**Kick-off: two-armed lift robot for warehouses**

Our warehouse customers can't find enough people to move totes between floor, conveyor and shelf. They want a mobile lift robot with two arms that works in the aisles people use. We plan 50 a year. It is a premium product: function comes first, but cost still counts.

**Work**
- Carry 5 kg in each hand, or a 10 kg tote between both. The tote is 464 × 270 × 167 mm, with a rim 24 mm deep and 30 mm high.
- Pick up and set down totes anywhere from the floor to a 900 mm shelf.
- Pick single items, up to 75 mm wide, at heights up to 1.8 m and 500 mm ahead of the base.
- Take other tools on an ISO 9409-1-50-4-M6 face.

**Driving**
- Move forwards, sideways and on the spot, at 0.8 m/s or more.
- Keep every wheel gripping over dips of 8 mm.
- With the arms lowered, pass under a 2.0 m door. The base stays within 750 × 850 mm, including everything that sticks out. Goods lifts limit the mass to 200 kg.

**Power**
- Run 4 hours on a charge and recharge within 2.5 hours. Our docks are 48 V.

**Safety**
- People walk beside it, so it needs certified person detection to ISO 3691-4.
- A sideways push of 250 N at 1.5 m must not tip it, nor may an emergency stop.
- After a stop or a power failure it keeps hold of its load. A trapped person can be freed by hand.

**Surroundings**
- Dry halls, 5 to 40 °C, with cardboard dust.

**Making it**
We have a general workshop for machining, sheet metal, welding and assembly. Regular suppliers do castings, forgings, mouldings, extrusions, printed parts, circuit boards and finishing.

# The design

## From a tote on the floor to an item at 1.8 m

I take links of 350 and 300 mm, with 341 mm from the wrist's bend to the fingertips. A hand tipped up by 5° on the rim of a tote on the floor puts the wrist about 120 mm up. With the shoulder at 656 mm the wrist hangs 534 mm lower, and the arm still reaches √(650² − 534²) = 371 mm outward.

In the carrying pose the shoulder is 457 mm above the tote's underside, so a 900 mm shelf asks for 1,357 mm. I give the lift 850 mm, from 656 to 1,506 mm. At the top, a level hand at 1.8 m reaches √(650² − 294²) + 341 = 921 mm ahead of the shoulder, which is 733 mm ahead of the base.

## Choices that set the layout

| Question | Taken | Alternative | Why it loses |
|---|---|---|---|
| Sideways travel | four steered, driven wheels | two driven wheels and castors | can't move sideways; a 750 × 850 mm base sweeps 1,134 mm as it turns |
| Uneven floor | rear wheels on a rocker | four wheels fixed to the frame | a stiff frame lifts one wheel over an 8 mm dip, with its drive and brake |
| Lifting | ball screw in a fixed column | telescopic mast | more guides and play under the arms, for height the 2.0 m door doesn't ask us to save |
| Lift drive | 10 mm lead, direct | belt on a 40 mm pulley | needs 590 N × 0.02 m = 12 Nm, hence a gearbox; a torn belt drops the chest |
| Arm | seven axes | six axes | with both hands on a tote, the elbows can't be swung clear of column and racks |

## What each axis must hold

I allow 60 kg for carriage, chest, arms and load. Arm weights are estimates; the payload acts 179 mm beyond the tool face.

| Axis | Needs | Rated / peak | Brake |
|---|---|---|---|
| J1, J2 | 5 kg × 9.81 × 0.977 m = 48 Nm, plus 45 for the arm: 93 | 98 / 204 Nm | 120 Nm |
| J3, J4 | 31 + 16 = 47 Nm | 56 / 107 | 70 |
| J5, J6 | 16 + 4 = 20 Nm | 24 / 54 | 35 |
| J7 | 5 kg, 0.4 m off the tool axis: 20 Nm | 24 / 54 | 35 |
| Lift | 60 kg × 9.81 = 590 N | 1,050 / 2,500 N | 2 Nm in the motor, which holds 1,257 N |
| Wheel | 190 kg × 1 m/s² × 0.07 m / 4 = 3.3 Nm | 17 / 50 | 5 |

All fourteen arm joints share one build in three sizes: a frameless motor, a hollow 100:1 strain-wave gear and a crossed roller output bearing. The gear's peak torque is the joint's peak. J1 and J2 have only 5% in hand when stretched. The bearings' moment ratings must be confirmed with the supplier.

With both arms stretched ahead, the rails take 2 × 93 Nm + 590 N × 0.184 m (shoulder to lift screw) = 295 Nm. Over a carriage pitch of 122 mm and two rails that is 1.2 kN a carriage, against 17.8 kN.

## Standing on three points

The front wheels are bolted to the middle deck. The rear pair hangs on the rocker, which swings 2.2° each way, or 14 mm between its wheels. 8 mm dips under two diagonal wheels at once take atan(8 / 490) + atan(8 / 370) = 2.17°. A gap of 4 mm over the deck would stop the rocker at 1.6°, so the gap is 5.5 mm, and the deck's holes are 106 mm wide to clear the wheels' crowns. The battery lies on the floor plate to keep the weight low.

The price is sideways stiffness. A push of about 150 N at 1.5 m leans the base until the rocker touches the deck. It then stands on its wheels' outline, 213 mm from the centre of mass: 180 kg × 9.81 × 0.213 / 1.5 = 251 N, or about 228 N after the lean, which costs 23 N. The wheels must stand 50 mm further out on each side, which makes the base about 740 mm wide. With the same lean, that leaves 180 kg × 9.81 × 0.263 / 1.5 − 23 = 287 N, or 252 N at the budget's 158 kg, still to be tested. What has to be worked out is the arms' way past the wider covers: at a tote on the floor the upper arms clear the roof's edge by about 45 mm, and would then clear it by about 5 mm, less than a loaded arm sags. The wider plates also add about 10 kg.

## A hand that holds without power

A geared motor turns an M6 screw, whose slider swings two cranks; two idlers keep the fingers parallel. On the 30 mm rim each finger presses with 310 N × 19 / 52 = 113 N. The screw's 1 mm pitch locks itself, and a 2.5 mm key opens the fingers.

## Pieces for fifty robots a year

| Pieces | Material | Process | What it asks of the shape |
|---|---|---|---|
| Decks, webs, posts | S235 | laser cut or turned; all but the top deck welded | flat plates, spigots that locate |
| Spine | 6063-T6 | own extrusion, milled | constant section |
| Joint housings | 6061-T6 | turned, drilled | a motor housing's bearing seat and stator bore cut in one chucking |
| Output flanges | 7075-T6 | turned, milled | journal and gear seat cut together |
| Motor shafts; cable tubes | C45; stainless 304 | turned, ground | plain steps |
| Arm necks and bones | 7075-T6 | milled from extruded angle | two legs at 90° |
| Gripper frames, links, fingers | 7075-T6 | milled | flat profiles |
| Carriage, cheeks, column's foot and head plates | 6061-T6 | milled from plate | drilling from few sides |
| Column covers, hood walls | 5052-H32 | laser cut, bent or rolled | one thickness |
| Curved covers | PA12 | nylon powder printing | sections that fit the machine |
| Corner lamps; light band | resin; acrylic | resin printing; milling | thin walls that pass light |

At 50 to 200 a year of most covers, moulds would not pay.

## Leads through turning joints

Supply, return and bus run from board to board through the 10 mm cable tubes of J1 to J6. Joints turn ±170° at most, so the leads twist and never wind up. An energy chain of 50 mm radius joins column and chest. On the arms, only the gripper's two leads loop outside, at the wrist, where they could snag; they need a sleeve that keeps them close and still lets J7 turn, to be designed before release.

Motors, gears, bearings, brakes, rails, ball screw, battery, drives, scanners and camera are bought.

## Building it and getting back in

1. Weld the chassis; fit rocker, battery, control units and wheel modules, then bolt on the top deck.
2. Build the column on its foot plate, then bolt it down.
3. Test each joint on the bench before it goes into an arm.
4. Fit J1 and the cheeks to the carriage, then the covers.
5. Build the arms outward, threading the leads.

The battery slides out at the front once the front hood and skirt are off. A wrench through the column's cap winds the lift by hand, 10 mm a turn.

## Check against the brief

| Target | Result | Verdict |
|---|---|---|
| 5 kg a hand, 10 kg together | 93 of 98 Nm at J1 and J2, on estimated weights | to be tested |
| Totes, floor to 900 mm | shoulder 656 to 1,506 mm, where the shelf asks for 1,357; at the floor the wrist stands 290 mm out, of 371 | met as drawn; with the wheels further out, the arms' way past the wider covers has to be worked out |
| Items at 1.8 m, 500 mm ahead | 733 mm | met |
| 75 mm items | fingers open 88 mm | met |
| ISO tool face | 50 mm circle, four M6 | met |
| All directions, 0.8 m/s | wheels steer ±135°; 1.0 m/s | met |
| 8 mm dips | 14 mm between the rear wheels; 8 mm dips under two diagonal wheels at once take 2.17° of the rocker's 2.2°, which leaves under 0.1 mm of the gap, less than a welded deck can warp; with the wheels further out the pair takes atan(8 / 590) + atan(8 / 470) = 1.75°, or 5.9 mm of gap, so the gap must grow to that plus the warp | met for one dip at a time; to be tested for a diagonal pair, with the larger gap |
| 2.0 m door | 1,758 mm | met |
| 750 × 850 mm base | about 640 × 731 mm, wheels turned, button and rear edges included; about 740 mm wide with the wheels further out | met |
| 200 kg | budget 158 kg; the pieces add up to about 180 kg, or 190 kg with the wider plates, the certified scanners not yet counted | to be weighed |
| 4 h | 1,440 Wh allows 360 W on average | to be tested |
| 2.5 h charge at 48 V | 30 Ah / 16 A = 1.9 h, plus the taper at the end | to be tested |
| 250 N push | about 228 N | missed |
| Emergency stop without tipping | brakes give 1.5 m/s²; it tips at about 2.1, arms stretched | to be tested |
| Load held, person freed | brakes and locking screw; hand winding, gripper key, brake release from a reserve battery, as a flat main battery would leave the arm and wheel brakes shut until a charger comes; 10 Wh / (35 W for the arm brakes + an estimated 20 W for their boards) = 11 minutes | load held: met; person freed: to be tested, as neither the force that moves an arm against its gears and shorted motors is known, nor how fast a loaded one sinks |
| Certified detection | small scanners without a certificate | missed; larger, certified safety scanners must replace them, low enough to see a person lying down, and room for them in the base has to be found |
| Dust, 5 to 40 °C | brushes in the column's slots, lip seals in the joints; dust can smoulder on the brake resistor, so the fans blow inward through filter mats that clip off from outside, the air leaves through the floor plate, and a thermal switch cuts the resistor off at 120 °C, before it can light dust; how warm motors and drives run in a 40 °C hall has yet to be worked out | to be tested |
| Cost | prices for bought and made pieces at 50 robots a year must still be asked for | not costed |

Two more weak spots remain. A stretched, loaded arm sags by an estimated 10 mm, still to be measured. In the carrying pose the elbow axes stand 334 mm from the middle, so the arms are wider than the base. They reach 475 mm from the middle there, so I set the guard fields to 600 mm on each side while it drives ahead. Driving sideways at 1.0 m/s, it needs 1.0² / (2 × 1.0) = 0.5 m to stop, plus 0.2 m for an estimated 0.2 s of delay: 475 + 500 + 200 = 1,175 mm, so the field on that side reaches 1,200 mm. Turning on the spot, the tote's corners sweep √(640² + 232²) = 681 mm, so the field reaches 1,200 mm all round.

The model that follows has neither the wheels further out, with the larger gap under the rocker, nor the certified scanners, nor the sleeves at the wrists. Without all of these I won't release it.

design.py (build123d, millimetres) builds the pieces and their assembly, and ends with product, the parts list, where each made piece names the folder of its shop programs. Its other words: bodies: what moves as one, the first standing still; joins: how the copies of a body hold; joints: a tree, each at 0 in the pose drawn; stops: copies that meet at the end of a range; loops: pins that close a linkage; couples: gears, screws, belts and cables; rolls: how it runs on the floor; cables: drawn only; order: each copy with the way it comes from, and how far; show: about six seconds of the product at work; along: threaded on before the wire is fixed; yearly: how many are made in a year; spec: the ratings, loads, sizes and flows of such a product; drives: what moves each axis; tools: tool points with their payload. Part 1 of 5:

FILE: design.py
"""Dual-arm lift robot for warehouses: four steered wheels, a ball-screw column, two seven-axis arms and two linkage grippers."""
import functools
import math
from bisect import bisect
from dataclasses import dataclass
from itertools import accumulate

from build123d import *


# ---- Fits and threads
PLAY = 0.04  # on the diameter of a pilot
TIGHT = 0.02  # interference of a press fit
LEAD_IN = 0.5
PRELOAD_GAP = 0.1  # under a bearing cap, so that it bears on the ring
SEAM = 0.3  # half the gap between two covers
PITCH = {2.5: 0.45, 3: 0.5, 4: 0.7, 5: 0.8, 6: 1, 8: 1.25, 10: 1.5}
CLEARANCE = {2.5: 2.9, 3: 3.4, 4: 4.5, 5: 5.5, 6: 6.6, 8: 9, 10: 11}
CAP_HEAD = {2.5: (4.5, 2), 3: (5.5, 2.5), 4: (7, 3), 5: (8.5, 4), 6: (10, 5), 8: (13, 6), 10: (16, 8)}  # head diameter, key
COUNTERBORE = {2.5: 5.2, 3: 6.2, 4: 7.6, 5: 9.2, 6: 10.8, 8: 14, 10: 17}
BUTTON_HEAD = {3: (5.7, 1.65, 2), 4: (7.6, 2.2, 2.5)}  # diameter, height, key
TAPPING_HEAD = {2.9: (5.6, 2.4, 2.2, 3.3), 4.2: (8, 3.1, 3.2, 4.6)}  # diameter, height, pilot hole, clearance hole
SCREW_LENGTHS = (5, 6, 8, 10, 12, 14, 16, 18, 20, 22, 25, 30, 35, 40, 45, 50, 55, 60)
BITE, DEEP_BITE = 2.2, 3  # how many diameters a screw enters its thread at most; deep: small screws that carry the arm in aluminium
FLAT_HEAD, COUNTERSINK = {3: (6.72, 2)}, 7  # diameter, key
DOWEL_D, DOWEL_L, RIM_DOWEL_L = 3, 10, 12
DOWEL_SEAT = DOWEL_D - TIGHT

# ---- Base
BASE_PLAN = ((-300, -340), (300, -340), (300, 120), (235, 340), (-235, 340), (-300, 120))
BASE_X, BASE_Y = BASE_PLAN[1][0], -BASE_PLAN[1][1]
BASE_CORNER, BASE_WALL = 35, 3
SKIRT_Z, EAVES_Z, ROOF_Z, ROOF_INSET = 50, 382, 433, 30
RAMP_X, RAMP_TOP_Y, RAMP_FLARE = 162, -108, 0.65
ARCH_X, ARCH_Y, ARCH_Z = 169, -185, 197
FRONT_LINE = ((140, 243), (206, 307))  # x, z where hood and skirt meet
SIDE_LINE = ((-224, 307), (-63, 152), (120, 162))  # y, z
HOOD_SPLIT_X, COVER_SPLIT_Y = 135, -39  # the covers are printed in sections
PANEL_TOP, LIP_H = 376, 12  # the upright walls of the hood are sheet, bonded to a lip of the printed roof
SCOOP = ((22, 111, 128, 0), (72, 104, 146, 26), (148, 91, 181, 0))  # x, lower z, upper z, depth
SENSOR_Z, SENSOR = 120, (40, 11, 12)
LAMP_Z, LAMP_H, LAMP_X, LAMP_Y = 289, 13, 241, -276
STOP_Z, STOP_DISH = 190, (60, 52, 4, 2)  # the dish round the stop button: mouth, floor, depth, thickness of the floor
STOP_BRACKET, STOP_SCREW, DECK_TONGUE = (70, 40, 3), (22, -303), (38, -322)  # an angle behind it: width, legs, thickness
STOP_FACE = STOP_DISH[2] - BASE_Y
LID_SEAM_Z = 267  # the seam under the display is engraved
SAFETY_EDGE, SAFETY_EDGE_AT, EDGE_LEAD = (130, 25, 25), (140, 64), (6, 7)  # on the tail, backed by the floor plate; its lead's hole and rise
REAR_LIDAR_Y, STAND_D, STAND_FOOT, STAND_SCREW = 280, 50, (84, 50, 6), (34, 297)  # the scanner that looks astern
DISPLAY_Z, DISPLAY = 312, (168, 84, 14)
FLOOR_Z, FLOOR_T = 56, 6  # chassis
DECK_Z, DECK_T = 200, 8
TOP_Z, TOP_T = 364, 8
WEB_X, WEB_Y, WEB_T = 150, (-170, 134), 6
POST_D, POST_SPIGOT = 30, 20
POSTS = [(s * 140, y) for s in (1, -1) for y in (-235, -60, 160)]
RAMP_SCREWS = [(s * 98, y) for y in (-241, -182) for s in (1, -1)]
RAMP_DIMPLES, DIMPLE_D = [(s * 98, -140) for s in (1, -1)], 9
SIDE_CREASE = ((-180, 285), (-44, 330), (105, 342))  # y, z; it is engraved in the flat wall
CREASE = (0.6, 0.3)  # width, depth
HOOD_SCREWS = {"front": ((205, -285), (262, -215), (262, -70)), "rear": ((262, -10), (260, 115), (150, 300))}
DECK_LUGS = {"front": ((125, -324), (-125, -324)), "corner": ((185, -326), (286, -226))}  # the skirts are screwed on from above
FLOOR_LUGS, LUG_T = {"corner": ((286, -60),), "rear": ((286, -15), (286, 100), (190, 326), (100, 326))}, 6
BATTERY, BATTERY_Y = (280, 220, 130), -135
BATTERY_FOOT, BATTERY_SCREW, BATTERY_HANDLE, BATTERY_PLUG = (200, 58, 4), (60, 46), (110, 38, 85), (84, 35)  # all on its front
CHARGER_X, CHARGER_Z = 55, 80
FAN_AT, FAN, FAN_HOLES, VENT = (85, 300), (60, 25), 50, (52, 4, 7, 6)  # x, z in the rear wall
FILTER = (62, 2, 66, 10)  # outside the vent: the frame's side and thickness, the cover's side and depth
BUTTON_HOLE, REAR_BUTTON_AT, RELEASE_AT = 22.3, (27, 300), (150, 320)  # main switch, reset and two brake-release buttons in the rear wall
CHARGE_SOCKET_AT = (150, 270)  # in the right half of the rear wall
WHEELS = {"left": (245, -285), "right": (-245, -285), "rear left": (185, 220), "rear right": (-185, 220)}
WHEEL_D, TREAD_W = 140, 46
STEER_D, STEER_FLANGE, STEER_PCD, STEER_H, STEER_OUT_PCD = 70, 92, 81, 84, 44
ROCKER_X, ROCKER_Y = WHEELS["rear left"]  # both rear modules hang on one rocker, so that the base stands on three points
ROCKER_W, ROCKER_T, ROCKER_GAP, ROCKER_WAY, ROCKER_SLOT = 64, 25, 5.5, 106, (82, 90, 26)  # its gap over the deck, the deck's holes, its slots' place and size
ROCKER_Z = DECK_Z + DECK_T + ROCKER_GAP + ROCKER_T / 2
ROCKER_SWING = math.floor(100 * math.degrees(ROCKER_GAP / (ROCKER_X - math.sqrt(ROCKER_WAY ** 2 - ROCKER_W ** 2) / 2))) / 100  # until it lies on the deck: 14 between the two wheels
PIVOT_PIN, PIVOT_BUSH, PIVOT_BLOCK, PIVOT_SCREW_X, PIVOT_PLAY = (16, 100), (18, 17, 24, 1), (60, 17, 32), 21, 0.1  # bush: outside, length, flange, wall
CROWN_D, CROWN_Z, CROWN_TOP, CROWN_WEB = 100, 150, 191, 12
FORK_X, FORK_T, FORK_W, FORK_BLEND, AXLE_D, AXLE_PCD = 28, 13, 52, 10, 16, 34
LEG_SCREW_Y, LEG_SCREW_SINK, LEG_DOWEL_Y = 17, 12, 7
# Control units on the middle deck: length along y, width, height, grams, places
UNITS = {
    "Main computer": (110, 110, 72, 1580, [(-52, -175)]),
    "Arm controller": (130, 40, 100, 620, [(35, -175), (82, -175)]),
    "Wheel drive": (124, 24, 80, 420, [(-186, -140), (-213, -140), (-240, -140), (-267, -140)]),
    "Lift drive": (110, 50, 90, 650, [(-210, 45)]),
    "Converter 24 V": (110, 32, 60, 420, [(192, 45)]),
    "Converter 12 V": (110, 32, 60, 380, [(228, 45)]),
    "Safety relay": (124, 45, 100, 450, [(-138, 35)]),
    "Contactor": (64, 42, 60, 400, [(48, 134), (-48, 134), (98, 134)]),
    "Precharge unit": (64, 42, 50, 150, [(-98, 134)]),
    "Ethernet switch": (110, 28, 70, 300, [(-88, 15)]),
    "Brake resistor": (110, 30, 20, 220, [(88, 20)]),
    "Reserve battery": (36, 76, 70, 420, [(0, 303)]),
}
EAR, EAR_T = 12, 3
SOCKET, SOCKET_PITCH, SOCKET_ROWS = (14, 10, 6), 14, {"Safety relay": (-10, 10), "Reserve battery": (12, -12)}
DECK_VENTS = ((0, -72, 210, 40), (212, 45, 70, 90), (-212, 45, 70, 90), (80, 292, 80, 36), (-80, 292, 80, 36))  # x, y and size of the ways for air and leads
POWER_BOARD, POWER_BOARD_AT, POWER_BOARD_HOLES, STANDOFF_H = (120, 160), (222, -140), ((55, 75), (55, -75), (-55, 75), (-55, -75), (10, -10)), 10
POWER_PLUGS = {"battery": (-48, 52), "return": (-38, 69), "charger": (50, 56), "24 V": (-50, 28), "12 V": (50, 28), "to contactors": (-48, 8), "from contactors": (-48, -8), "chopper": (50, 0),
               "lift": (-50, -28), "wheels": (50, -28), "left arm": (-50, -56), "right arm": (50, -56), "rescue": (22, 70)}
BOARD_T = 1.6

# ---- Column
COLUMN_X, COLUMN_Y, COLUMN_BEVEL, COLUMN_T, COLUMN_BEND = 125, (-40, 140), 32, 2, 4
FOOT_Z, FOOT_T = TOP_Z + TOP_T, 20
COLUMN_Z = (FOOT_Z + FOOT_T, 1668)
HEAD_T = 12
HEAD_Z = COLUMN_Z[1] - HEAD_T
SLOT_X, SLOT_Z = (59, 78), (521, 1571)
BRUSH, LED_STRIP = (70.5, 88, 3), (40, 8, 3)
STRIP_T, PANEL_T, PANEL_SCREW_X = 3, 1.5, 49
PANELS = {"lower": (436, 513, (446, 504)), "upper": (1575, 1667, (1586, 1648))}  # from, to, screw rows
BLOCK_T, BLOCK_SCREW = 10, (35, 6)  # the blocks behind the panels
BAND_H, BAND_LIP_H, CAP_H, CAP_T = 27, 7, 27, 3
PLINTH = ((182, 170), (160, 130))  # foot and top of the cap's raised middle
BAND_STRIP, BAND_STRIP_Z, STRIP_GAP, CAP_SKIRT = (16, 2, 8), 10, (64, 88), 2.5  # inset, thickness and width of the LED strip, on a skirt under the cap; its lead passes the gap
CIRCLIP, HAND_DRIVE, HAND_WAY = (14.3, 1, 1.1), (10, 10), 18  # DIN 471 15 x 1: groove, ring, groove's width; hexagon for a 10 socket wrench, and the cap's hole for it
STOP_BOX, STOP_BOX_AT, STOP_BOX_LEAD = (68, 50), (-54, 1100), (-76, 8)  # second stop button on the column's back: side and depth; x and z; x and hole of its lead
LIDAR_D, LIDAR_H, TOP_LIDAR_Y, FOOT_LIDAR = 42, 36, 46, (-72, 452)
SPINE_X, SPINE_Y, SPINE_WALL = 65, (76, 138), 5  # lift drive
SPINE_PORTS = [(s * 54, y) for s in (1, -1) for y in (88, 127)]
SPINE_DOWEL, SPINE_DOWEL_AT, RAIL_SHOULDER = (5, 16), (40, 81), 3
DOWEL_SLOT = (8, 10)  # length and depth in both end plates
COVER_SCREW_X, COVER_SCREW_Z = 20, (480, 850, 1220, 1590)
FOOT_SCREWS = [(s * x, y) for s in (1, -1) for x, y in ((95, -10), (100, 110))]
CAP_SCREWS = [(s * 70, y) for s in (1, -1) for y in (0, 104)]
HARNESS_HOLE = (98, 52, 30)
RAIL_X, RAIL_Z, RAIL_L, RAIL_PITCH, RAIL_W, RAIL_H = 38, 470, 1120, 60, 20, 17.5  # size 20 profile rail
RAIL_HOLES = [20 + RAIL_PITCH * k for k in range(RAIL_L // RAIL_PITCH + 1)]
RUNNER, RUNNER_HOLES, RUNNER_Z = (44, 30, 77.5), (32, 36), (1148, 1270)
LIFT_Y, LIFT_D, LIFT_LEAD, LIFT_RANGE = 6, 20, 10, (-610, 240)
SPACER_D, SPACER_H, SUPPORT_PCD, SUPPORT_T, SUPPORT_PILOT = 64, 50, 50, 15, 40
COUPLING_SCREW_Y, COUPLING_SCREW_Z = 11, (25, 42)
MOTOR_SIDE, MOTOR_PILOT, MOTOR_PCD, MOTOR_SHAFT, MOTOR_L = 60, 50, 70, 14, 140  # 60 mm servo flange
NUT_D, NUT_FLANGE, NUT_PCD, NUT_L, NUT_Z, NUT_BLOCK_H = 36, 58, 47, 54, 1190, 40
CARRIAGE_X, CARRIAGE_T, CARRIAGE_Z = 60, 16, (1109, 1309)
CARRIAGE_Y = SPINE_Y[0] - RUNNER[1] - CARRIAGE_T
NUT_BLOCK_SCREWS = [(s * 36, NUT_Z + z) for s in (1, -1) for z in (12, 28)]
BUFFER_AT, BUFFER_D, BUFFER_H = (48, CARRIAGE_Y + 7), 20, 15
BUFFER_POST_L = CARRIAGE_Z[0] + LIFT_RANGE[0] - COLUMN_Z[0] - BUFFER_H
CHEEK_T, CHEEK_Z, CHEEK_FRONT, CHEEK_STEP = 10, (1165, 1323), -232, (-62, -48)
CHEEK_WINDOW = (-50, 1215, 110, 44)
CHEEK_SCREW_Z, CHEEK_DOWEL_Z, CHEEK_DOWEL = (1180, 1208, 1236, 1300), (1194, 1270), (6, 20)
BRIDGE_T, BRIDGE_Y, BRIDGE_SCREW_Y = 10, (-228, -58), (-212, -105, -72)
CHAIN, CHAIN_WALL, CHAIN_R, CHAIN_L, CHAIN_PITCH = (30, 20), 2.5, 50, 700, 20  # energy chain
CHAIN_Y, CHAIN_FIXED_Z, CHAIN_MOVING_Z, BRACKET_T, BRACKET_H, CHAIN_SCREW_Y, CHAIN_SCREW_Z = (2, 102), 1010, 1280, 7, 16, -17, (8, -12)
CHAIN_X = CARRIAGE_X + CHEEK_T + BRACKET_T + CHAIN[0] / 2
CHAIN_TOP = (CHAIN_L - math.pi * CHAIN_R + CHAIN_FIXED_Z + CHAIN_MOVING_Z) / 2
TROUGH_T, TROUGH_Z, TROUGH_SCREW_Y, TROUGH_SCREW_Z = 1.5, (1030, 1540), 128, (1060, 1285, 1510)

# ---- Chest
CHEST_X, CHEST_WALL, CHEST_EDGE = 147, 3, 14
CHEST_SIDE = ((-291, 1150), (-100, 1146), (-100, 1334), (-257, 1334), (-291, 1212))  # y, z
CHEST_NECK_X, CHEST_NECK_Y = 80, -46
CHEST_SCREW_X, CHEST_SCREW_Y = 42, {"front": -205, "mast": -160, "rear": -80}
CAMERA_Z, CAMERA_Y, CAMERA, HEAD, MAST = 1437, -175, (90, 19, 26), (148, 41, 42), (46, 30)

# ---- Arms
SHOULDER_Y, SHOULDER_Z = -178, 1266
UPPER_ARM, FOREARM = 350, 300
POSE = (40, 72, 65, -106, 43.5, -58.5, 21.5)  # J1 to J7 as drawn, from the arm stretched out sideways
LIMITS = (170, 110, 170, 120, 170, 110, 170)
SPEEDS = (120, 120, 150, 150, 180, 180, 180)
RATIO = 100
# Parts that all joints share
CABLE_TUBE, SHAFT_BORE, JOURNAL = (12, 10), 13, 17
BALL_BEARING = (17, 26, 5)
BEARING_SEAT, HUB_SEAT = BALL_BEARING[1] + TIGHT, 16  # the outer rings slide; cam, brake hub and encoder are pressed on
WAVE_SPRING, SPRING_ROOM = (22.4, 25.6, 0.3, 1.65, 4), 1  # bore, outside, strip, free height, waves
CAM_HUB = 20  # clamps the front bearing's inner ring against the shaft's shoulder
TUBE_BUSH_L, TUBE_EDGE, V_RING = 10, 0.2, (18, 4.5)
TUBE_JOURNAL = 11.94  # the bush closes to 11.99 when it and the brake hub are pressed, which leaves 0.05 to run in
TUBE_STOP, RING_SEAT = (11, 5.5), 11  # bore and level of the flange's lip that the tube is pressed against; bore of the output ring
SPLINE_GAP = 0.2  # behind the circular spline, so that the two housings close on each other
SPIGOT_D, SPIGOT_H = 20, 2
BEARING_Z, BEARING_W, CLAMP_T, CLAMP_PITCH = 6, 8, 3, 0.75
CUP_SCREWS, CUP_BOSS_T, SHIM_T, WINDING_GAP, RIM_T = 6, 4, 0.2, 1.5, 3
REAR_D, REAR_H, REAR_PILOT, BOARD_Z, BOARD_D, BOARD_BORE, POST_R = 54, 23.5, 55, 15.5, 50, 13, 21.5
POST_ANGLES = (60, 180, 300)
BRAKE_D, BRAKE_H, BRAKE_FLANGE = 49, 10, 3
MOTOR_TRACK, OUTPUT_TRACK = (15.2, 17.8), (7.8, 14.5)  # radii of the two magnet rings
SHAFT_END, MOTOR_RING_TOP, OUTPUT_RING_Z, TUBE_END = 11.3, 13.7, (12.3, 14.2), 14.5  # from the brake's seat; the chips hang 0.9 under the board
MOTOR_SENSOR = (16.1, -8.2)  # just outside the motor ring's track, where its field turns in the chip's plane: 50 mT outward, 58 mT along
BOARD_SHIM, BOARD_POST_H = (3, 6, 0.5), 12  # the shims are picked from 0.1 to 1 thick, for 0.4 between the output ring and its chip
COVER_T, COVER_SCREW_SINK = 1.2, 4.5
LEAD_D, BUNDLE_R, LEAD_GRIP = 3, 1.8, 2.8  # a lead, its place in the bundle, and the gap between guide and cover that clamps it
LEAD_BEND, GAUGE_BEND = (9, 11.7, 120), (6.7, 13.4, 90)  # over the guide's flare: radius, level, sweep
GUIDE_BORE, GUIDE_SLEEVE, GUIDE_LIP, GUIDE_FLARE, GUIDE_SLIT = 7.6, (9.2, 4), (14.6, 1.5), 6, 1.6  # sleeve and lip: diameter, length
MOTOR_PLUG_R, MOTOR_LEAD_WAY, PHASE_PITCH, THERMISTOR_PLUG, BRAKE_PLUG = 21, (13, 5.6), 3.5, (-11, 18.5), (-13.5, -16.5)
PLUG_WINDOW, LEAD_Z = 18, BOARD_Z + 3.5
CABLE_SLOT, CORNER_CHAMFER, GAUGE_WAY, GAUGE_GROOVE, GAUGE_PLUG_X = 10, 5.5, 2.4, (4, 3), 10.6
FLANGE_MOUTH, SCANNER_WAY = (16, 4), 16
GROMMETS = {  # bore, outside, length; they are slit, and go in after the plugs have passed; their lips are left off
    "Gauge lead bush": (1.5, GAUGE_WAY, 0.85), "Flange bush": (14, FLANGE_MOUTH[0], FLANGE_MOUTH[1] + SPIGOT_H),
    "Stop lead grommet": (4.2, STOP_BOX_LEAD[1], COLUMN_T), "Harness grommet": (26, HARNESS_HOLE[2], FOOT_T + TOP_T), "Scanner grommet": (6.5, SCANNER_WAY, PANEL_T + STRIP_T)}


@dataclass(frozen=True)
class Joint:
    """One size of joint. Its axis is z, with the output face at 0 and the motor behind it."""
    size: int  # of the strain-wave gear
    od: float
    count: int  # screws in a circle
    bearing: float  # bore of the crossed roller bearing
    spline: tuple  # circular spline: diameter, width, bolt circle, screw
    cup: tuple  # flexspline: diameter, depth, boss, bolt circle, screw, pilot
    motor: tuple  # stator diameter, stack, length, stator bore, rotor bore
    hub: tuple  # bolt circle, screw and thread depth of the output
    rim: tuple  # bolt circle and screw of the mounting face
    torque: tuple  # rated (70% of motor times ratio) and peak at the output, rated of the motor, slip of the brake
    grams: tuple  # bearing, circular spline, flexspline, wave generator, stator, rotor, brake

    flange_d = property(lambda j: j.bearing + 5)
    bearing_od = property(lambda j: j.bearing + 2 * BEARING_W)
    tie_pcd = property(lambda j: j.od - 6)
    boss_z = property(lambda j: BEARING_Z + BEARING_W + CLAMP_T)
    seat_z = property(lambda j: j.boss_z - SHIM_T)
    gauge_z = property(lambda j: j.seat_z - GAUGE_GROOVE[1] / 2)
    spline_z = property(lambda j: j.boss_z + j.cup[1])
    wall_z = property(lambda j: j.spline_z + j.spline[1])
    journal_z = property(lambda j: j.wall_z + 1.3)  # the front journal ends inside its bearing
    ledge_z = property(lambda j: j.spline_z - 2 * j.spline[3] - 1)
    split_z = property(lambda j: j.wall_z - 1.5)
    stack_z = property(lambda j: j.wall_z + 6 + WINDING_GAP + (j.motor[2] - j.motor[1]) / 2)
    plate_z = property(lambda j: j.wall_z + 6 + j.motor[2] + 2 * WINDING_GAP)
    rim_z = property(lambda j: j.plate_z + 1.5)
    mount_z = property(lambda j: j.rim_z + RIM_T)
    brake_z = property(lambda j: j.mount_z + 2.5)
    length = property(lambda j: j.brake_z + REAR_H)


J25 = Joint(25, 98, 6, 60, (85, 10, 75, 4), (63.5, 24, 40, 30, 5, 20), (70, 20, 27, 51, 40), (50, 5, 10), (84, 5), (98, 204, 1.4, 1.2), (95, 220, 95, 120, 295, 78, 95))
J20 = Joint(20, 82, 6, 50, (70, 7.5, 62, 3), (50.8, 20.5, 32, 24, 4, 16), (60, 16, 23, 43, 33), (40, 4, 10), (71, 4), (56, 107, 0.8, 0.7), (80, 130, 56, 70, 180, 51, 85))
J17 = Joint(17, 72, 4, 40, (60, 6.5, 54, 3), (43.2, 13.5, 27, 20, 3, 14), (50, 10, 16, 35, 26), (32, 3, 8), (63, 3), (24, 54, 0.35, 0.35), (65, 75, 30, 42, 85, 25, 70))
JOINTS = (J25, J25, J20, J20, J17, J17, J17)


@dataclass(frozen=True)
class Hinge:
    """A bending joint with its two angle links: the neck carries it, the bone hangs on its output and carries the next joint."""
    joint: Joint
    after: Joint
    offset: float  # output face from the middle of the arm
    foot: tuple  # neck: diameter, thickness, bolt circle, pilot boss
    ring_t: float
    width: float  # of the neck
    cradle: float  # its height above the foot
    bone_t: float
    collar_t: float  # the bone's ring
    heel: tuple  # fills the bone's corner: where it starts, and its depth
    reach: float  # to the next joint's mounting face
    cover_screws: tuple = (0, ())  # in the neck's ring: radius and angles

    neck = property(lambda h: h.foot[1] + h.joint.hub[1] + 1 + h.joint.od / 2)
    mount = property(lambda h: h.joint.mount_z - h.offset)
    output = property(lambda h: h.reach + h.after.mount_z)


SHOULDER = Hinge(J25, J20, 50, (65, 9, 50, 0), 13, 65, 14.5, 21, 14, (79, 15), 103.5, (42, (120, 180, 240)))
ELBOW = Hinge(J20, J17, 48, (66, 9, 57, 49), 10, 56, 12.5, 18, 14, (63.5, 20), 88)
WRIST = Hinge(J17, J17, 41, (53, 6, 46, 39), 12, 46, 8.5, 13, 12, (46, 7.5), 68.5, (32, (165, 195)))
CRADLE_X, CABLE_GROOVE, TUBE_WALL, TUBE_FLOOR = 6, 4.5, 3, 7
SHOULDER_X = CARRIAGE_X + CHEEK_T + J25.mount_z + SHOULDER.neck
TOOL_FLANGE, TOOL_RECESS, TOOL_SEAT = (63, 13, 50, 31.5, 6), 6.2, 3.5  # ISO 9409-1-50-4-M6: diameter, thickness, bolt circle, pilot, dowel
# Shells: place along the arm, half depth, width of the inner and of the outer half along the bending axis, fullness
SHELL_WALL, RIB_T, BOSS_D = 2.5, 4, 9
UPPER_ARM_ROWS = ((0, 76, 79, 81, 2), (30, 72, 76, 80, 2.2), (65, 66, 70, 78.5, 2.5), (100, 61, 65, 77.8, 2.8), (140, 57, 60, 65, 2.3), (200, 55, 57, 57, 2.1), (257, 53, 53, 53, 2))
ELBOW_ROWS = ((-92, 51, 52, 52, 2), (-80, 45.5, 53, 53, 2.4), (-64, 36.5, 57, 57, 3.4), (-46, 36.5, 58, 58, 4.2), (-32, 37, 58, 58, 4.6), (-18, 43, 58, 58, 5), (0, 46.5, 58, 58, 5))
FOREARM_ROWS = ((0, 45, 64, 70, 5), (35, 43, 64, 70, 5), (70, 41, 60, 70, 4.8), (88, 45, 58, 70, 4), (110, 50, 55, 61, 2.8), (150, 49, 50, 51, 2.2), (205, 47, 48, 48, 2.1))
WRIST_ROWS = ((-94, 47, 48, 48, 2.1), (-76, 45, 48, 48, 2.2), (-60, 38, 49, 48, 2.7), (-45, 30, 52, 49, 3.4), (-30, 31, 55.5, 50, 3.8), (-16, 38.5, 56.5, 51, 4.2), (0, 41.5, 56.5, 52, 4.5))
COWL_Y, COWL_GAP, COWL_WINDOW = (-56.5, 43), 4, (62, 62)  # its two sides, gap to the shell, angle and width of the windows
ELBOW_SIDE, ELBOW_RECESS, ELBOW_WAIST = 47, (77, 94), 38.5
CUFF, WRIST_SPLIT, WRIST_GROOVES = (62, 98, 39.5), 2, (-24, -12, 0, 12, 24)
HUB_CAP_R = 39

# ---- Gripper: z along the tool, x the way it opens
COUPLING_D, COUPLING_T = 70, 10
CORE_T, LINK_T = 12, 14
CORE_OUTLINE = ((26, 10), (26, 52), (37, 62), (37, 77), (19, 100))
CORE_SCREWS, CORE_FOOT_SCREW, GRIP_COVER_SCREW = ((20, 30), (20, 45)), (19.5, 7), (19.5, 37.5)
GRIP_MOTOR, GRIP_MOTOR_RIB, GRIP_MOTOR_Z, SPINDLE_D = (28, 28, 44), (31, 12), 14, 6
THRUST_BEARING, COLLAR_T, KEY_WAY = (12, 4.5), 3, 3.6
THRUST_Z = GRIP_MOTOR_Z + GRIP_MOTOR[1] + COLLAR_T
CRANK_AT, IDLER_AT, LINK_L, LEVER_L, NOSE_D, PIN_D = (30, 72), (13, 93), 54, 20, 9, 4
LINK_ANGLES, LEVER_SHUT, LINK_ANGLE = (-3, 50), -35, 14  # shut and open, the lever when shut, as drawn
CRANK_BULGE = ((27, 18), (16, 50))
FINGER_W, FINGER_L, PAD, SLIDER = 22, 48, (28, 3), (15.5, 8)
PAD_X = -(IDLER_AT[0] + LINK_L * math.sin(math.radians(LINK_ANGLES[0])))
GRIP_CABLE_Z, GRIP_SUPPLY_D = 17, 4
TIE_SADDLE, TIE_STRAP = (7, 8, 4), (2.5, 1)  # the saddle's width, length and height to the lead's middle; the strap's width and thickness
SUPPLY_TIE_AT = (0, WRIST.offset + WRIST.bone_t / 2, WRIST.reach - WRIST.collar_t - 0.5)  # in the window of the wrist's bone
BUS_TIE_AT = (0, -(REAR_PILOT + J17.od) / 4, WRIST.reach - WRIST.collar_t)  # on the back of its ring
GRIP_ROWS = ((-31, 40, 40, 2), (-8, 41, 40, 2), (12, 45, 39, 2.1), (26, 47, 35, 2.3), (44, 41, 28, 2.8), (59, 34, 22, 3.4))
TOTE, TOTE_AT, TOTE_RIM = (464, 270, 167), (-505, 809.5), (24, 30)
TOTE_RIBS = (36, 17, 3, 5)  # in the side rims: first, pitch, thickness, count


# ======== Features
X, Y, Z = Vector(1, 0, 0), Vector(0, 1, 0), Vector(0, 0, 1)
LOW, HIGH = (Align.CENTER, Align.CENTER, Align.MIN), (Align.CENTER, Align.CENTER, Align.MAX)


def sin(a):
    return math.sin(math.radians(a))


def cos(a):
    return math.cos(math.radians(a))


def at(point, out=Z, x=None):
    """A place on a face; its z points out of the face."""
    return Location(Plane(origin=point, x_dir=x, z_dir=out))


def xyz(place, point=(0, 0, 0)):
    return [round(v, 4) for v in (place * Pos(*point)).position]


def way(place, direction=Z):
    return [round(v, 6) for v in (place * Pos(*direction)).position - place.position]


def circle(pcd, count, z, out=1, start=None):
    """A bolt circle about z that straddles the x axis, unless it is told where to start."""
    start = 180 / count if start is None else start
    return [at((pcd / 2 * cos(start + 360 * k / count), pcd / 2 * sin(start + 360 * k / count), z), Z * out) for k in range(count)]


def grid(w, h):
    return [(a * w / 2, b * h / 2) for a in (1, -1) for b in (1, -1)]


def both(points):
    """A half outline and its mirror image."""
    return [*points, *((-x, y) for x, y in reversed(points) if x)]


def sunk(places, depth):
    return [p * Pos(0, 0, -depth) for p in places]


def holes(places, d, depth):
    with Locations(*places):
        Cylinder(d / 2, depth, align=HIGH, mode=Mode.SUBTRACT)


def tapped(places, d, depth):
    """Blind threads, with the core drilled three pitches further."""
    holes(places, d, depth)
    holes(places, round(d - PITCH[d] + 0.001, 2 if d < 3 else 1), depth + 3 * PITCH[d])


def counterbored(places, d, depth, sink):
    holes(places, CLEARANCE[d], depth)
    holes(places, COUNTERBORE[d], sink)


def block(xs, ys, zs, mode=Mode.ADD):
    with Locations((min(xs), min(ys), min(zs))):
        Box(abs(xs[1] - xs[0]), abs(ys[1] - ys[0]), abs(zs[1] - zs[0]), align=(Align.MIN,) * 3, mode=mode)


def outline(points, plane=Plane.XY, radius=0):
    """A polygon; a third number rounds that corner."""
    turn = sum(a[0] * b[1] - a[1] * b[0] for a, b in zip(points, [*points[1:], points[0]]))
    with BuildSketch(plane) as sketch:
        Polygon(*(p[:2] for p in (points if turn > 0 else points[::-1])), align=None)
        for p in points:
            if r := p[2] if len(p) > 2 else radius:
                fillet(sketch.vertices().sort_by_distance((*p[:2], 0))[0], r)
    return sketch.sketch


def section(points):
    """Half section of a turned piece, as radius and z; a third number chamfers that corner."""
    corners = []
    for before, p, after in zip([points[-1], *points], points, [*points[1:], points[0]]):
        here = Vector(*p[:2])
        corners += [tuple(here + (Vector(*q[:2]) - here).normalized() * p[2])[:2] for q in (before, after)] if len(p) > 2 else [p]
    return outline(corners, Plane.XZ)


def ring(bore, od, z0, z1, edge=0):
    extra = (edge,) if edge else ()
    return section([(bore / 2, z0), (od / 2, z0, *extra), (od / 2, z1, *extra), (bore / 2, z1)])


def inset(points, d):
    """A convex polygon, drawn counter-clockwise, with every side moved in by d."""
    out = []
    for a, p, b in zip([points[-1], *points], points, [*points[1:], points[0]]):
        m, n = (Z.cross(Vector(*v) - Vector(*u)).normalized() for u, v in ((a, p), (p, b)))
        out.append(tuple(Vector(*p) + (m + n) * (d / (1 + m.dot(n))))[:2])
    return out


def half_oval(s, a, b, n, base):
    """Half a section across the arm at s: a deep, b wide, n 2 for an ellipse and more for a fuller one."""
    fine = [Vector(a * math.copysign(abs(cos(t / 2)) ** (2 / n), cos(t / 2)), base + (b - base) * abs(sin(t / 2)) ** (2 / n) * (0 < t < 360), s) for t in range(361)]
    run = [0, *accumulate((q - p).length for p, q in zip(fine, fine[1:]))]
    spots = [(bisect(run, d := run[-1] * k / 14) - 1, d) for k in range(1, 14)]
    points = [fine[0], *(fine[i] + (fine[i + 1] - fine[i]) * ((d - run[i]) / (run[i + 1] - run[i])) for i, d in spots), fine[-1]]
    curve = Edge.make_spline(points, [Y * (run[-1] / 14), -Y * (run[-1] / 14)], parameters=list(range(15)), scale=False)
    return Wire([curve, Edge.make_line(points[-1], points[0])])


def even(rows, count=26):
    """Rows at even steps, on curves through the given ones that never overshoot."""
    steps = [math.hypot(b[0] - a[0], max(abs(b[1] - a[1]), abs(b[2] - a[2]))) for a, b in zip(rows, rows[1:])]
    rates = [[(v - u) / h for u, v in zip(a, b)] for a, b, h in zip(rows, rows[1:], steps)]
    slopes = [rates[0], *([2 * p * q / (p + q) if p * q > 0 else 0 for p, q in zip(a, b)] for a, b in zip(rates, rates[1:])), rates[-1]]
    out = []
    for i in range(count):
        s, k = i * sum(steps) / (count - 1), 0
        while k < len(steps) - 1 and s > steps[k]:
            s, k = s - steps[k], k + 1
        t, h = s / steps[k], steps[k]
        out.append([(1 + 2 * t) * (1 - t) ** 2 * a + t * (1 - t) ** 2 * h * p + t * t * (3 - 2 * t) * b + t * t * (t - 1) * h * q for a, b, p, q in zip(rows[k], rows[k + 1], slopes[k], slopes[k + 1])])
    return out


@functools.cache
def limb(rows, wall=0):
    """The +y half of a limb lofted along z; a row at 0 that ends it is closed round the joint. With a wall: the room inside."""
    def lean(k, i):
        a, b = rows[max(k - 1, 0)], rows[min(k + 1, len(rows) - 1)]
        return math.hypot(1, (b[i] - a[i]) / (b[0] - a[0])) if rows[k][0] else 1
    laid = [(s, a - wall * lean(k, 1), b - wall * lean(k, 2), n) for k, (s, a, b, n) in enumerate(rows)]
    for way in (-1, 1):
        laid = laid[::way]
        s, a, b, n = laid[-1]
        if s == 0:
            laid += [(way * a * sin(t), a * cos(t), b * (1 - sin(t) ** n) ** (1 / n), n) for t in range(12, 85, 12)]
        else:
            laid[-1] = (s + way * bool(wall), a, b, n)
        laid = laid[::way]
    return Solid.make_loft([half_oval(*row, -bool(wall)) for row in even(laid)])


# ======== Standard parts
def make_cap_screw(d, length):
    head, key = CAP_HEAD[d]
    with BuildPart() as screw:
        revolve(section([(0, -length), (d / 2, -length), (d / 2, 0), (head / 2, 0), (head / 2, d), (0, d)]), Axis.Z)
        with BuildSketch(Plane.XY.offset(d)):
            RegularPolygon(key / 2, 6, major_radius=False)
        extrude(amount=-d / 2, mode=Mode.SUBTRACT)
    return screw.part


def make_button_screw(d, length):
    head, high, key = BUTTON_HEAD[d]
    with BuildPart() as screw:
        revolve(section([(0, -length), (d / 2, -length), (d / 2, 0), (head / 2, 0), (head / 2, high / 4), (head / 3.2, high), (0, high)]), Axis.Z)
        with BuildSketch(Plane.XY.offset(high)):
            RegularPolygon(key / 2, 6, major_radius=False)
        extrude(amount=-0.6 * high, mode=Mode.SUBTRACT)
    return screw.part


def make_countersunk_screw(d, length):
    head, key = FLAT_HEAD[d]
    with BuildPart() as screw:
        revolve(section([(0, -length), (d / 2, -length), (d / 2, (d - head) / 2), (head / 2, 0), (0, 0)]), Axis.Z)
        with BuildSketch():
            RegularPolygon(key / 2, 6, major_radius=False)
        extrude(amount=-0.4 * d, mode=Mode.SUBTRACT)
    return screw.part


def make_tapping_screw(d, length):
    head, high = TAPPING_HEAD[d][:2]
    with BuildPart() as screw:
        revolve(section([(0, -length), (d / 2, -length), (d / 2, 0), (head / 2, 0), (head / 2, high, high / 3), (0, high)]), Axis.Z)
        with BuildSketch(Plane.XY.offset(high)):
            Rectangle(head / 2, head / 8)
            Rectangle(head / 8, head / 2)
        extrude(amount=-high / 2, mode=Mode.SUBTRACT)
    return screw.part


def make_pin(d, length):
    with BuildPart() as pin:
        revolve(ring(0, d, 0, length, 0.3), Axis.Z)
    return pin.part


def race(bore, od, width, inner):
    r, side = (bore + od) / 4 + (-0.02 if inner else 0.02), bore / 2 if inner else od / 2
    back = r + (-0.3 if inner else 0.3)
    with BuildPart() as part:
        revolve(section([(side, 0, 0.2), (back, 0), (r, width / 4), (r + 1, width / 2), (r, 0.75 * width), (back, width), (side, width, 0.2)]), Axis.Z)
    return part.part


def make_ball_bearing_inner():
    return race(*BALL_BEARING, True)


def make_ball_bearing_outer():
    return race(*BALL_BEARING, False)


# ======== Joint module
def make_output_bearing_inner(j):
    return race(j.bearing, j.bearing_od, BEARING_W, True)


def make_output_bearing_outer(j):
    return race(j.bearing, j.bearing_od, BEARING_W, False)


def cup_screws(j, z):
    return circle(j.cup[3], CUP_SCREWS, z)


def rim_dowel(j, z):
    """Clocks the end plate on the housing, and the joint on its link."""
    return circle(j.rim[0], 1, z, 1, 360 / j.count)


def plate_screws(j, z):
    return circle(j.rim[0], 2, z, 1, 0)


def spline_screws(j, z, out):
    return circle(j.spline[2], 2 * j.count, z, out)


def spline_dowels(j, z, out):
    """They lead the peak torque from the circular spline into the motor housing, at 165 MPa of shear or less."""
    return circle(j.spline[2], j.count // 2, z, out, 0)


def make_output_flange(j):
    """Behind the journal is the thread of the clamp ring; the flexspline's seat and pilot are turned in the same chucking."""
    journal, mouth, pilot, bore = (j.bearing + TIGHT / 2) / 2, FLANGE_MOUTH[0] / 2, (j.cup[5] - TIGHT) / 2, CABLE_TUBE[0] / 2 - TIGHT
    back, top = BEARING_Z + BEARING_W - 0.5, j.boss_z + CUP_BOSS_T - 1.5
    with BuildPart() as flange:
        revolve(section([(mouth, -SPIGOT_H, LEAD_IN), ((SPIGOT_D - PLAY) / 2, -SPIGOT_H, LEAD_IN), ((SPIGOT_D - PLAY) / 2, 0), (j.flange_d / 2, 0, LEAD_IN), (j.flange_d / 2, BEARING_Z, LEAD_IN),
                         (journal, BEARING_Z), (journal, back - 0.5), (j.bearing / 2, back), (j.bearing / 2, j.seat_z, 0.3), (pilot, j.seat_z), (pilot, top, 0.3), (bore, top, 0.3),
                         (bore, TUBE_STOP[1]), (TUBE_STOP[0] / 2, TUBE_STOP[1]), (TUBE_STOP[0] / 2, FLANGE_MOUTH[1]), (mouth, FLANGE_MOUTH[1])]), Axis.Z)
        tapped(circle(j.hub[0], j.count, 0, -1), j.hub[1], j.hub[2])
        holes(circle(j.hub[0], 1, 0, -1), DOWEL_SEAT, DOWEL_L / 2 + 1.5)
        tapped(cup_screws(j, j.seat_z), j.cup[4], 2 * j.cup[4] + 1)
        with BuildSketch(Plane.XY.offset(j.seat_z - GAUGE_GROOVE[1])):  # way for the torque gauge's lead
            SlotArc(Edge.make_line((0, 0), (-j.cup[2] / 2 - 2, 0)), GAUGE_GROOVE[0])
        extrude(amount=2 * GAUGE_GROOVE[1], mode=Mode.SUBTRACT)
    return flange.part


def make_clamp_ring(j):
    """A ring nut that clamps the bearing's inner ring against the flange's shoulder; the holes take a pin spanner."""
    bore, face = j.bearing / 2, j.bearing / 2 + 3.3
    with BuildPart() as nut:
        revolve(section([(bore, 0), (face, 0), (face + 0.3, 0.3), (bore + 5, 0.3), (bore + 5, CLAMP_T, 0.3), (bore, CLAMP_T)]), Axis.Z)
        holes(circle(j.bearing + 5, 4, CLAMP_T), 2, CLAMP_T)
    return nut.part


def make_friction_shim(j):
    with BuildPart() as shim:
        revolve(ring(j.cup[5] + 0.2, j.cup[2], j.seat_z, j.boss_z), Axis.Z)
        holes(cup_screws(j, j.boss_z), CLEARANCE[j.cup[4]], SHIM_T)
    return shim.part


def make_output_seal(j):
    r = j.flange_d / 2
    with BuildPart() as seal:
        revolve(section([(r + 3.5, 0.8), (r + 3.5, 4.5), (r + 2.3, 4.5), (r + 2.3, 2), (r + 1.3, 2), (r + 1, 4), (r, 4), (r + 0.4, 0.8)]), Axis.Z)
    return seal.part


def make_bearing_cap(j):
    seal, lip, nose = j.flange_d / 2 + 3.5, j.bearing_od / 2 - 3, j.tie_pcd / 2 - 3.2
    with BuildPart() as cap:
        revolve(section([(seal, 0.5, 0.3), (nose, 0.5, LEAD_IN), (nose, 3.5), (j.od / 2, 3.5, 0.3), (j.od / 2, BEARING_Z + 1), ((j.bearing_od + PLAY) / 2, BEARING_Z + 1, 0.3),
                         ((j.bearing_od + PLAY) / 2, BEARING_Z), (lip, BEARING_Z), (lip, 4.5), (seal, 4.5)]), Axis.Z)
        holes(circle(j.tie_pcd, j.count, 3.5, -1, 0), CLEARANCE[3], 4)
    return cap.part


def gear_room(j):
    """The recess in the gear housing between the bearing's shoulder and the circular spline's ledge: radius, from, to."""
    return (j.spline[0] + PLAY) / 2, BEARING_Z + BEARING_W + 3, j.ledge_z


def make_gear_housing(j):
    seat, back, ledge, (room, z0, z1) = (j.bearing_od - TIGHT / 2) / 2, BEARING_Z + BEARING_W, j.cup[0] / 2 + 1, gear_room(j)
    with BuildPart() as housing:
        revolve(section([(seat, BEARING_Z + 1 + PRELOAD_GAP, 0.3), (j.od / 2, BEARING_Z + 1 + PRELOAD_GAP, 0.3), (j.od / 2, j.split_z, 0.3), (room, j.split_z, 0.3), (room, j.spline_z), (ledge, j.spline_z, LEAD_IN),
                         (ledge, z1), (room, z1), (room, z0), (seat - 2.5, z0), (seat - 2.5, back), (seat, back)]), Axis.Z)
        holes(circle(j.tie_pcd, j.count, j.split_z, 1, 0), CLEARANCE[3], j.split_z)
        holes(spline_screws(j, j.spline_z, 1), j.spline[3], j.spline_z - z1)
    return housing.part


def make_circular_spline(j):
    with BuildPart() as spline:
        revolve(ring(j.cup[0] + 0.1, j.spline[0], j.spline_z, j.wall_z, 0.3), Axis.Z)
        holes(spline_screws(j, j.wall_z, 1), CLEARANCE[j.spline[3]], j.spline[1])
        holes(spline_dowels(j, j.wall_z, 1), j.spline[3] + PLAY, j.spline[1])
    return spline.part


def make_flexspline(j):
    r, boss, bore, z, back = j.cup[0] / 2, j.cup[2] / 2, j.cup[5] / 2, j.boss_z, j.boss_z + CUP_BOSS_T
    with BuildPart() as cup:
        revolve(section([(bore, z, 0.3), (boss, z), (boss, z + 2), (r, z + 2, 0.6), (r, j.wall_z - 0.5), (r - 0.7, j.wall_z - 0.5), (r - 0.7, z + 2.7), (boss, z + 2.7), (boss, back), (bore, back)]), Axis.Z)
        holes(cup_screws(j, back), CLEARANCE[j.cup[4]], CUP_BOSS_T)
    return cup.part


def make_torque_gauge(j):
    with BuildPart() as gauge:
        revolve(ring(j.cup[2] + 2, j.cup[0] - 3, j.boss_z + 1.4, j.boss_z + 2), Axis.Z)
    return gauge.part


def make_wave_generator(j):
    """Its hub bears on the front bearing's inner ring, so that this bearing takes the gear's thrust both ways."""
    r, z0, z1, z2 = j.cup[0] / 2 - 0.75, j.spline_z, j.wall_z - 1, j.wall_z + 1
    with BuildPart() as cam:
        revolve(section([(HUB_SEAT / 2, z0), (r - 5, z0), (r - 5, z0 + 1), (r - 1.5, z0 + 1), (r - 1.5, z0), (r, z0, 0.4), (r, z1), (r - 1.5, z1), (r - 1.5, z1 - 1), (r - 5, z1 - 1), (r - 5, z1),
                         (CAM_HUB / 2, z1), (CAM_HUB / 2, z2), (HUB_SEAT / 2, z2)]), Axis.Z)
    return cam.part


def make_motor_housing(j):
    recess, bore, seat, face = (j.spline[0] + PLAY) / 2, (j.motor[0] + PLAY) / 2, BEARING_SEAT / 2, j.wall_z + SPLINE_GAP
    with BuildPart() as housing:
        revolve(section([(recess, j.split_z, 0.3), (j.od / 2, j.split_z, 0.3), (j.od / 2, j.rim_z, 0.3), (bore, j.rim_z, LEAD_IN), (bore, j.stack_z), (bore - 1.4, j.stack_z), (bore - 1.4, j.wall_z + 6),
                         (seat, j.wall_z + 6, 0.3), (seat, j.wall_z + 1), (seat - 1.5, j.wall_z + 1), (seat - 1.5, face), (recess, face)]), Axis.Z)
        tapped(circle(j.tie_pcd, j.count, j.split_z, -1, 0), 3, 10)
        holes(spline_screws(j, j.split_z, -1), COUNTERBORE[j.spline[3]], j.wall_z - j.split_z + j.spline[3] + 0.5)  # for the heads of the spline's screws
        holes(spline_dowels(j, face, -1), j.spline[3] - TIGHT, DOWEL_L / 2 + 1)
        tapped(circle(j.rim[0], j.count, j.rim_z), j.rim[1], 2 * j.rim[1] + 3)
        tapped(plate_screws(j, j.rim_z), 3, 7)
        holes(rim_dowel(j, j.rim_z), DOWEL_SEAT, DOWEL_L / 2 + 1.5)
    return housing.part


def make_stator(j):
    od, stack, length, bore = j.motor[:4]
    z0, z1, end = j.stack_z, j.stack_z + stack, (length - stack) / 2
    with BuildPart() as stator:
        revolve(section([(bore / 2, z0), (bore / 2 + 0.5, z0), (bore / 2 + 0.5, z0 - end, 1), (od / 2 - 1.8, z0 - end, 1), (od / 2 - 1.8, z0), (od / 2, z0),
                         (od / 2, z1), (od / 2 - 1.8, z1), (od / 2 - 1.8, z1 + end, 1), (bore / 2 + 0.5, z1 + end, 1), (bore / 2 + 0.5, z1), (bore / 2, z1)]), Axis.Z)
    return stator.part


def make_rotor(j):
    with BuildPart() as rotor:
        revolve(ring(j.motor[4], j.motor[3] - 1.2, j.stack_z, j.stack_z + j.motor[1]), Axis.Z)
    return rotor.part

def make_motor_shaft(j, stock=0):
    """Its journals and hub seats are ground; stock is what the lathe leaves on them."""
    hub, journal, seat, end, tail = (HUB_SEAT + TIGHT) / 2 + stock, (JOURNAL + TIGHT / 2) / 2 + stock, (j.motor[4] - PLAY) / 2, j.stack_z + j.motor[1], j.brake_z + SHAFT_END
    with BuildPart() as shaft:
        revolve(section([(SHAFT_BORE / 2, j.spline_z), (hub, j.spline_z, 0.3), (hub, j.journal_z), (journal, j.journal_z, 0.2), (journal, j.wall_z + 6), (10, j.wall_z + 6), (10, j.stack_z - 2),
                         (seat + 1.5, j.stack_z - 2), (seat + 1.5, j.stack_z), (seat, j.stack_z), (seat, end, LEAD_IN), (10, end), (10, j.plate_z), (journal, j.plate_z), (journal, j.brake_z + 0.5, 0.2),
                         (hub, j.brake_z + 0.5), (hub, tail, 0.3), (SHAFT_BORE / 2, tail)]), Axis.Z)
    return shaft.part


def make_wave_spring():
    """One turn with a gap; it preloads the rotor's bearings."""
    bore, od, strip, free, waves = WAVE_SPRING
    with BuildPart() as spring:
        loft([Rot(0, 0, a) * ring(bore, od, z := (SPRING_ROOM - strip + (free - strip) * sin(waves * a)) / 2, z + strip) for a in range(10, 351, 10)])
    return spring.part


def make_tube_bush():
    with BuildPart() as bush:
        revolve(ring(CABLE_TUBE[0] + PLAY, SHAFT_BORE + PLAY, -TUBE_BUSH_L, 0, 0.2), Axis.Z)
    return bush.part


def make_tube_seal():
    """A V-ring, stretched over the cable tube; its lip presses on the wave generator's hub at z = 0."""
    r, (od, width) = CABLE_TUBE[0] / 2, V_RING
    with BuildPart() as seal:
        revolve(section([(r - 0.2, -width), (r + 1.5, -width), (od / 2, -2.2), (r + 0.8, -2), (od / 2, 0), (od / 2 - 0.4, 0.5), (r - 0.2, -1.5)]), Axis.Z)
    return seal.part


def brake_posts(z):
    return [at((POST_R * cos(a), POST_R * sin(a), z)) for a in POST_ANGLES]


def make_end_plate(j):
    spigot, seat, floor = j.motor[0] / 2, BEARING_SEAT / 2, j.plate_z + BALL_BEARING[2] + SPRING_ROOM
    with BuildPart() as plate:
        revolve(section([(seat, j.plate_z, 0.3), (spigot, j.plate_z, 0.3), (spigot, j.rim_z), (j.od / 2, j.rim_z, 0.3), (j.od / 2, j.mount_z, 0.3), ((REAR_PILOT - PLAY) / 2, j.mount_z),
                         ((REAR_PILOT - PLAY) / 2, j.brake_z, 0.3), (seat - 2, j.brake_z), (seat - 2, floor), (seat, floor)]), Axis.Z)
        holes(circle(j.rim[0], j.count, j.mount_z), CLEARANCE[j.rim[1]], RIM_T)
        holes(rim_dowel(j, j.mount_z), DOWEL_D + PLAY, RIM_T)
        with Locations(*plate_screws(j, j.mount_z)):
            CounterSinkHole(CLEARANCE[3] / 2, COUNTERSINK / 2, RIM_T, 90)
        holes(brake_posts(j.brake_z), 2.5, j.brake_z - j.plate_z)
        with BuildSketch(Plane.XY.offset(j.plate_z)):  # passes the motor's plug
            with Locations((0, MOTOR_PLUG_R)):
                SlotOverall(*MOTOR_LEAD_WAY)
        extrude(amount=j.brake_z - j.plate_z, mode=Mode.SUBTRACT)
    return plate.part


def make_motor_lead_bush():
    """Lines the slot and grips the leads, so that no slack reaches the rotor."""
    (length, width), deep = MOTOR_LEAD_WAY, J25.brake_z - J25.plate_z
    with BuildPart() as bush:
        with BuildSketch():
            SlotOverall(length, width)
            SlotCenterToCenter(2 * PHASE_PITCH, 2.2, mode=Mode.SUBTRACT)
        extrude(amount=-deep)
        with BuildSketch(Plane.XY.offset(-3)):
            SlotOverall(length - 1, width - 1)
        extrude(amount=-deep, mode=Mode.SUBTRACT)
    return bush.part


def tube_steps(j):
    """Diameter, from and to of the cable tube's shank, its journal and the output ring's seat."""
    journal, shoulder = j.brake_z + SHAFT_END - TUBE_BUSH_L - 2, j.brake_z + OUTPUT_RING_Z[0]
    return (CABLE_TUBE[0], TUBE_STOP[1], journal), (TUBE_JOURNAL, journal, shoulder), (RING_SEAT - TIGHT, shoulder, j.brake_z + TUBE_END)


def make_cable_tube(j):
    steps, bore = tube_steps(j), CABLE_TUBE[1] / 2
    with BuildPart() as tube:
        revolve(section([(bore, TUBE_STOP[1], TUBE_EDGE), (CABLE_TUBE[0] / 2, TUBE_STOP[1], TUBE_EDGE), *[(d / 2, z) for d, *ends in steps for z in ends][1:], (bore, j.brake_z + TUBE_END, TUBE_EDGE)]), Axis.Z)
        holes([at((-CABLE_TUBE[0] / 2, 0, j.gauge_z), -X)], GAUGE_WAY, 2)
    return tube.part


def make_grommet(name):
    bore, od, length = GROMMETS[name]
    with BuildPart() as grommet:
        revolve(ring(bore, od, -length, 0), Axis.Z)
    return grommet.part


def make_brake():
    """Coil body, armature and pressure plate, with scallops for the three standoffs and a notch for the motor's plug."""
    r = BRAKE_D / 2
    with BuildPart() as brake:
        revolve(section([(10, 0), (r, 0), (r, BRAKE_H), (10, BRAKE_H), (10, 8.8), (18, 8.8), (18, 7), (10, 7)]), Axis.Z)
        with BuildSketch(Plane.XY.offset(BRAKE_FLANGE)):
            with PolarLocations(POST_R + 3, 3, POST_ANGLES[0]):
                SlotCenterToCenter(6, 6.6)
        extrude(amount=BRAKE_H, mode=Mode.SUBTRACT)
        holes(brake_posts(BRAKE_FLANGE), CLEARANCE[2.5], BRAKE_FLANGE)
        block((-13, 7), (MOTOR_PLUG_R - 3.4, r), (0, BRAKE_H), Mode.SUBTRACT)
    return brake.part


def make_brake_disc():
    with BuildPart() as disc:
        revolve(section([(HUB_SEAT / 2, 0.5), (9.7, 0.5), (9.7, 7.1), (17.4, 7.1), (17.4, 8.7), (HUB_SEAT / 2, 8.7)]), Axis.Z)
    return disc.part


def make_motor_encoder_ring():
    (inner, outer), web = MOTOR_TRACK, BRAKE_H + 0.5
    with BuildPart() as magnet:
        revolve(section([(HUB_SEAT / 2, 8.7), (9.5, 8.7), (9.5, web), (outer, web), (outer, MOTOR_RING_TOP), (inner, MOTOR_RING_TOP), (inner, SHAFT_END), (HUB_SEAT / 2, SHAFT_END)]), Axis.Z)
    return magnet.part


def make_output_encoder_ring():
    with BuildPart() as magnet:
        revolve(ring(RING_SEAT, 2 * OUTPUT_TRACK[1], *OUTPUT_RING_Z), Axis.Z)
    return magnet.part


def make_driver_board():
    with BuildPart() as board:
        revolve(ring(BOARD_BORE, BOARD_D, 0, BOARD_T), Axis.Z)
        holes(brake_posts(BOARD_T), 2.7, BOARD_T)
    return board.part


def make_board_shim():
    with BuildPart() as shim:
        revolve(ring(*BOARD_SHIM[:2], 0, BOARD_SHIM[2]), Axis.Z)
    return shim.part


def make_lead_guide():
    """Stands still in the board's bore and reaches into the turning tube, so that the leads bend over its flare and touch neither edge. Their cores go in through the slit."""
    bore, sleeve, neck, lip, top, foot = GUIDE_BORE / 2, GUIDE_SLEEVE[0] / 2, BOARD_BORE / 2 - 0.1, GUIDE_LIP[0] / 2, BOARD_T + GUIDE_LIP[1], -GUIDE_SLEEVE[1]
    throat, mouth = (bore, top - GUIDE_FLARE * sin(60)), (bore + GUIDE_FLARE * (1 - cos(60)), top)
    with BuildPart() as guide:
        with BuildSketch(Plane.XZ):
            with BuildLine():
                Polyline(throat, (bore, foot), (sleeve, foot), (sleeve, -1.3), (sleeve + LEAD_IN, -0.3), (neck, -0.3), (neck, BOARD_T), (lip, BOARD_T), (lip, top), mouth)
                RadiusArc(throat, mouth, GUIDE_FLARE)
            make_face()
        revolve(axis=Axis.Z)
        block((-GUIDE_SLIT / 2, GUIDE_SLIT / 2), (0, lip), (foot, top), Mode.SUBTRACT)
    return guide.part


def make_joint_cover():
    r, seat, roof, lip = REAR_D / 2, BOARD_Z + BOARD_T, REAR_H - COVER_T, GUIDE_LIP[0] / 2
    with BuildPart() as cover:
        revolve(section([(r - 1.5, 0), (r, 0), (r, REAR_H, 1.5), (0, REAR_H), (0, roof), (r - 1.5, roof, 0.8)]), Axis.Z)
        jaw = seat + GUIDE_LIP[1] + LEAD_GRIP  # a round rib clamps the leads on the guide's lip, ahead of their plugs
        revolve(outline([(lip - 2.8, roof), (lip - 1.8, jaw, 1), (lip + 0.2, jaw, 1), (lip + 1.2, roof)], Plane.XZ), Axis.Z)
        with Locations(*brake_posts(seat)):
            Cylinder(3.7, REAR_H - seat - 0.5, align=LOW)
        counterbored(brake_posts(REAR_H), 2.5, REAR_H - seat, COVER_SCREW_SINK)
        block((BOARD_D / 2 - 3, r), (-PLUG_WINDOW / 2, PLUG_WINDOW / 2), (BRAKE_H, roof), Mode.SUBTRACT)  # supply and bus are plugged in through this window
    return cover.part


# ======== Arm links: the origin is on the face that bolts to the joint before, and z leads away from it
def keyhole(d, width, length, plane):
    """A round end about the origin with a leg along x."""
    with BuildSketch(plane) as leg:
        Circle(d / 2)
        Rectangle(length, width, align=(Align.MIN, Align.CENTER))
        if width < d:
            fillet([v for v in leg.vertices() if abs(abs(v.Y) - width / 2) < 0.01 and v.X < length - 0.01], 10.5)
    return leg.sketch


def neck_ring(h):
    """The mounting face of the bending joint, in that joint's directions."""
    return Plane(origin=(h.mount, 0, h.neck), x_dir=-Z, z_dir=X)


def bone_ring(h):
    return Plane(origin=(h.reach, 0, -h.offset), x_dir=Z, z_dir=-X)


def make_neck(h):
    """A cradle round the joint's housing braces the ring against the foot."""
    j, (d, t, pcd, boss), face = h.joint, h.foot, neck_ring(h)
    top = t + h.cradle
    with BuildPart() as neck:
        extrude(keyhole(d, h.width, h.mount + h.ring_t, Plane.XY), top)
        block((-d, CRADLE_X), (-d, d), (t, top), Mode.SUBTRACT)
        holes([Location(face)], j.od + 1, h.mount)
        extrude(keyhole(j.od, h.width, h.neck, face), h.ring_t)
        chamfer(neck.edges().filter_by(Axis.Y).group_by(Axis.Z)[0].sort_by(Axis.X)[-1], CORNER_CHAMFER)
        if boss:
            Cylinder((boss - PLAY) / 2, SPIGOT_H, align=HIGH)
        holes([at((0, 0, top))], SPIGOT_D, top + SPIGOT_H)
        counterbored(circle(pcd, j.count, top), j.hub[1], top, h.cradle)
        holes(circle(pcd, 1, t), DOWEL_D + PLAY, t)
        with BuildSketch(face):
            Circle(REAR_PILOT / 2)
            with Locations(((h.neck - t) / 2, 0)):
                RectangleRounded(h.neck - t, CABLE_SLOT + 4, 4.2)
        extrude(amount=h.ring_t, mode=Mode.SUBTRACT)
        with BuildSketch(face):  # cable way under the housing
            with Locations(((h.neck - t) / 2, 0)):
                RectangleRounded(h.neck - t, CABLE_SLOT + 17, 10.5)
        extrude(amount=-h.mount, mode=Mode.SUBTRACT)
        counterbored([Location(face) * p for p in circle(j.rim[0], j.count, h.ring_t)], j.rim[1], h.ring_t, j.rim[1] + 0.2)
        holes([Location(face) * p for p in rim_dowel(j, h.ring_t)], DOWEL_D + PLAY, h.ring_t)
        if h.cover_screws[0]:
            holes([Location(face) * p for p in ring_screws(h, h.ring_t)], 3, h.ring_t)
    return neck.part


def ring_screws(h, z):
    r, angles = h.cover_screws
    return [at((r * cos(a), r * sin(a), z)) for a in angles]


def under_ring(h, y):
    """The same screws in the shells' directions, with their heads at y."""
    return [at((0, y, 0), -Y, -Z) * p for p in ring_screws(h, 0)]
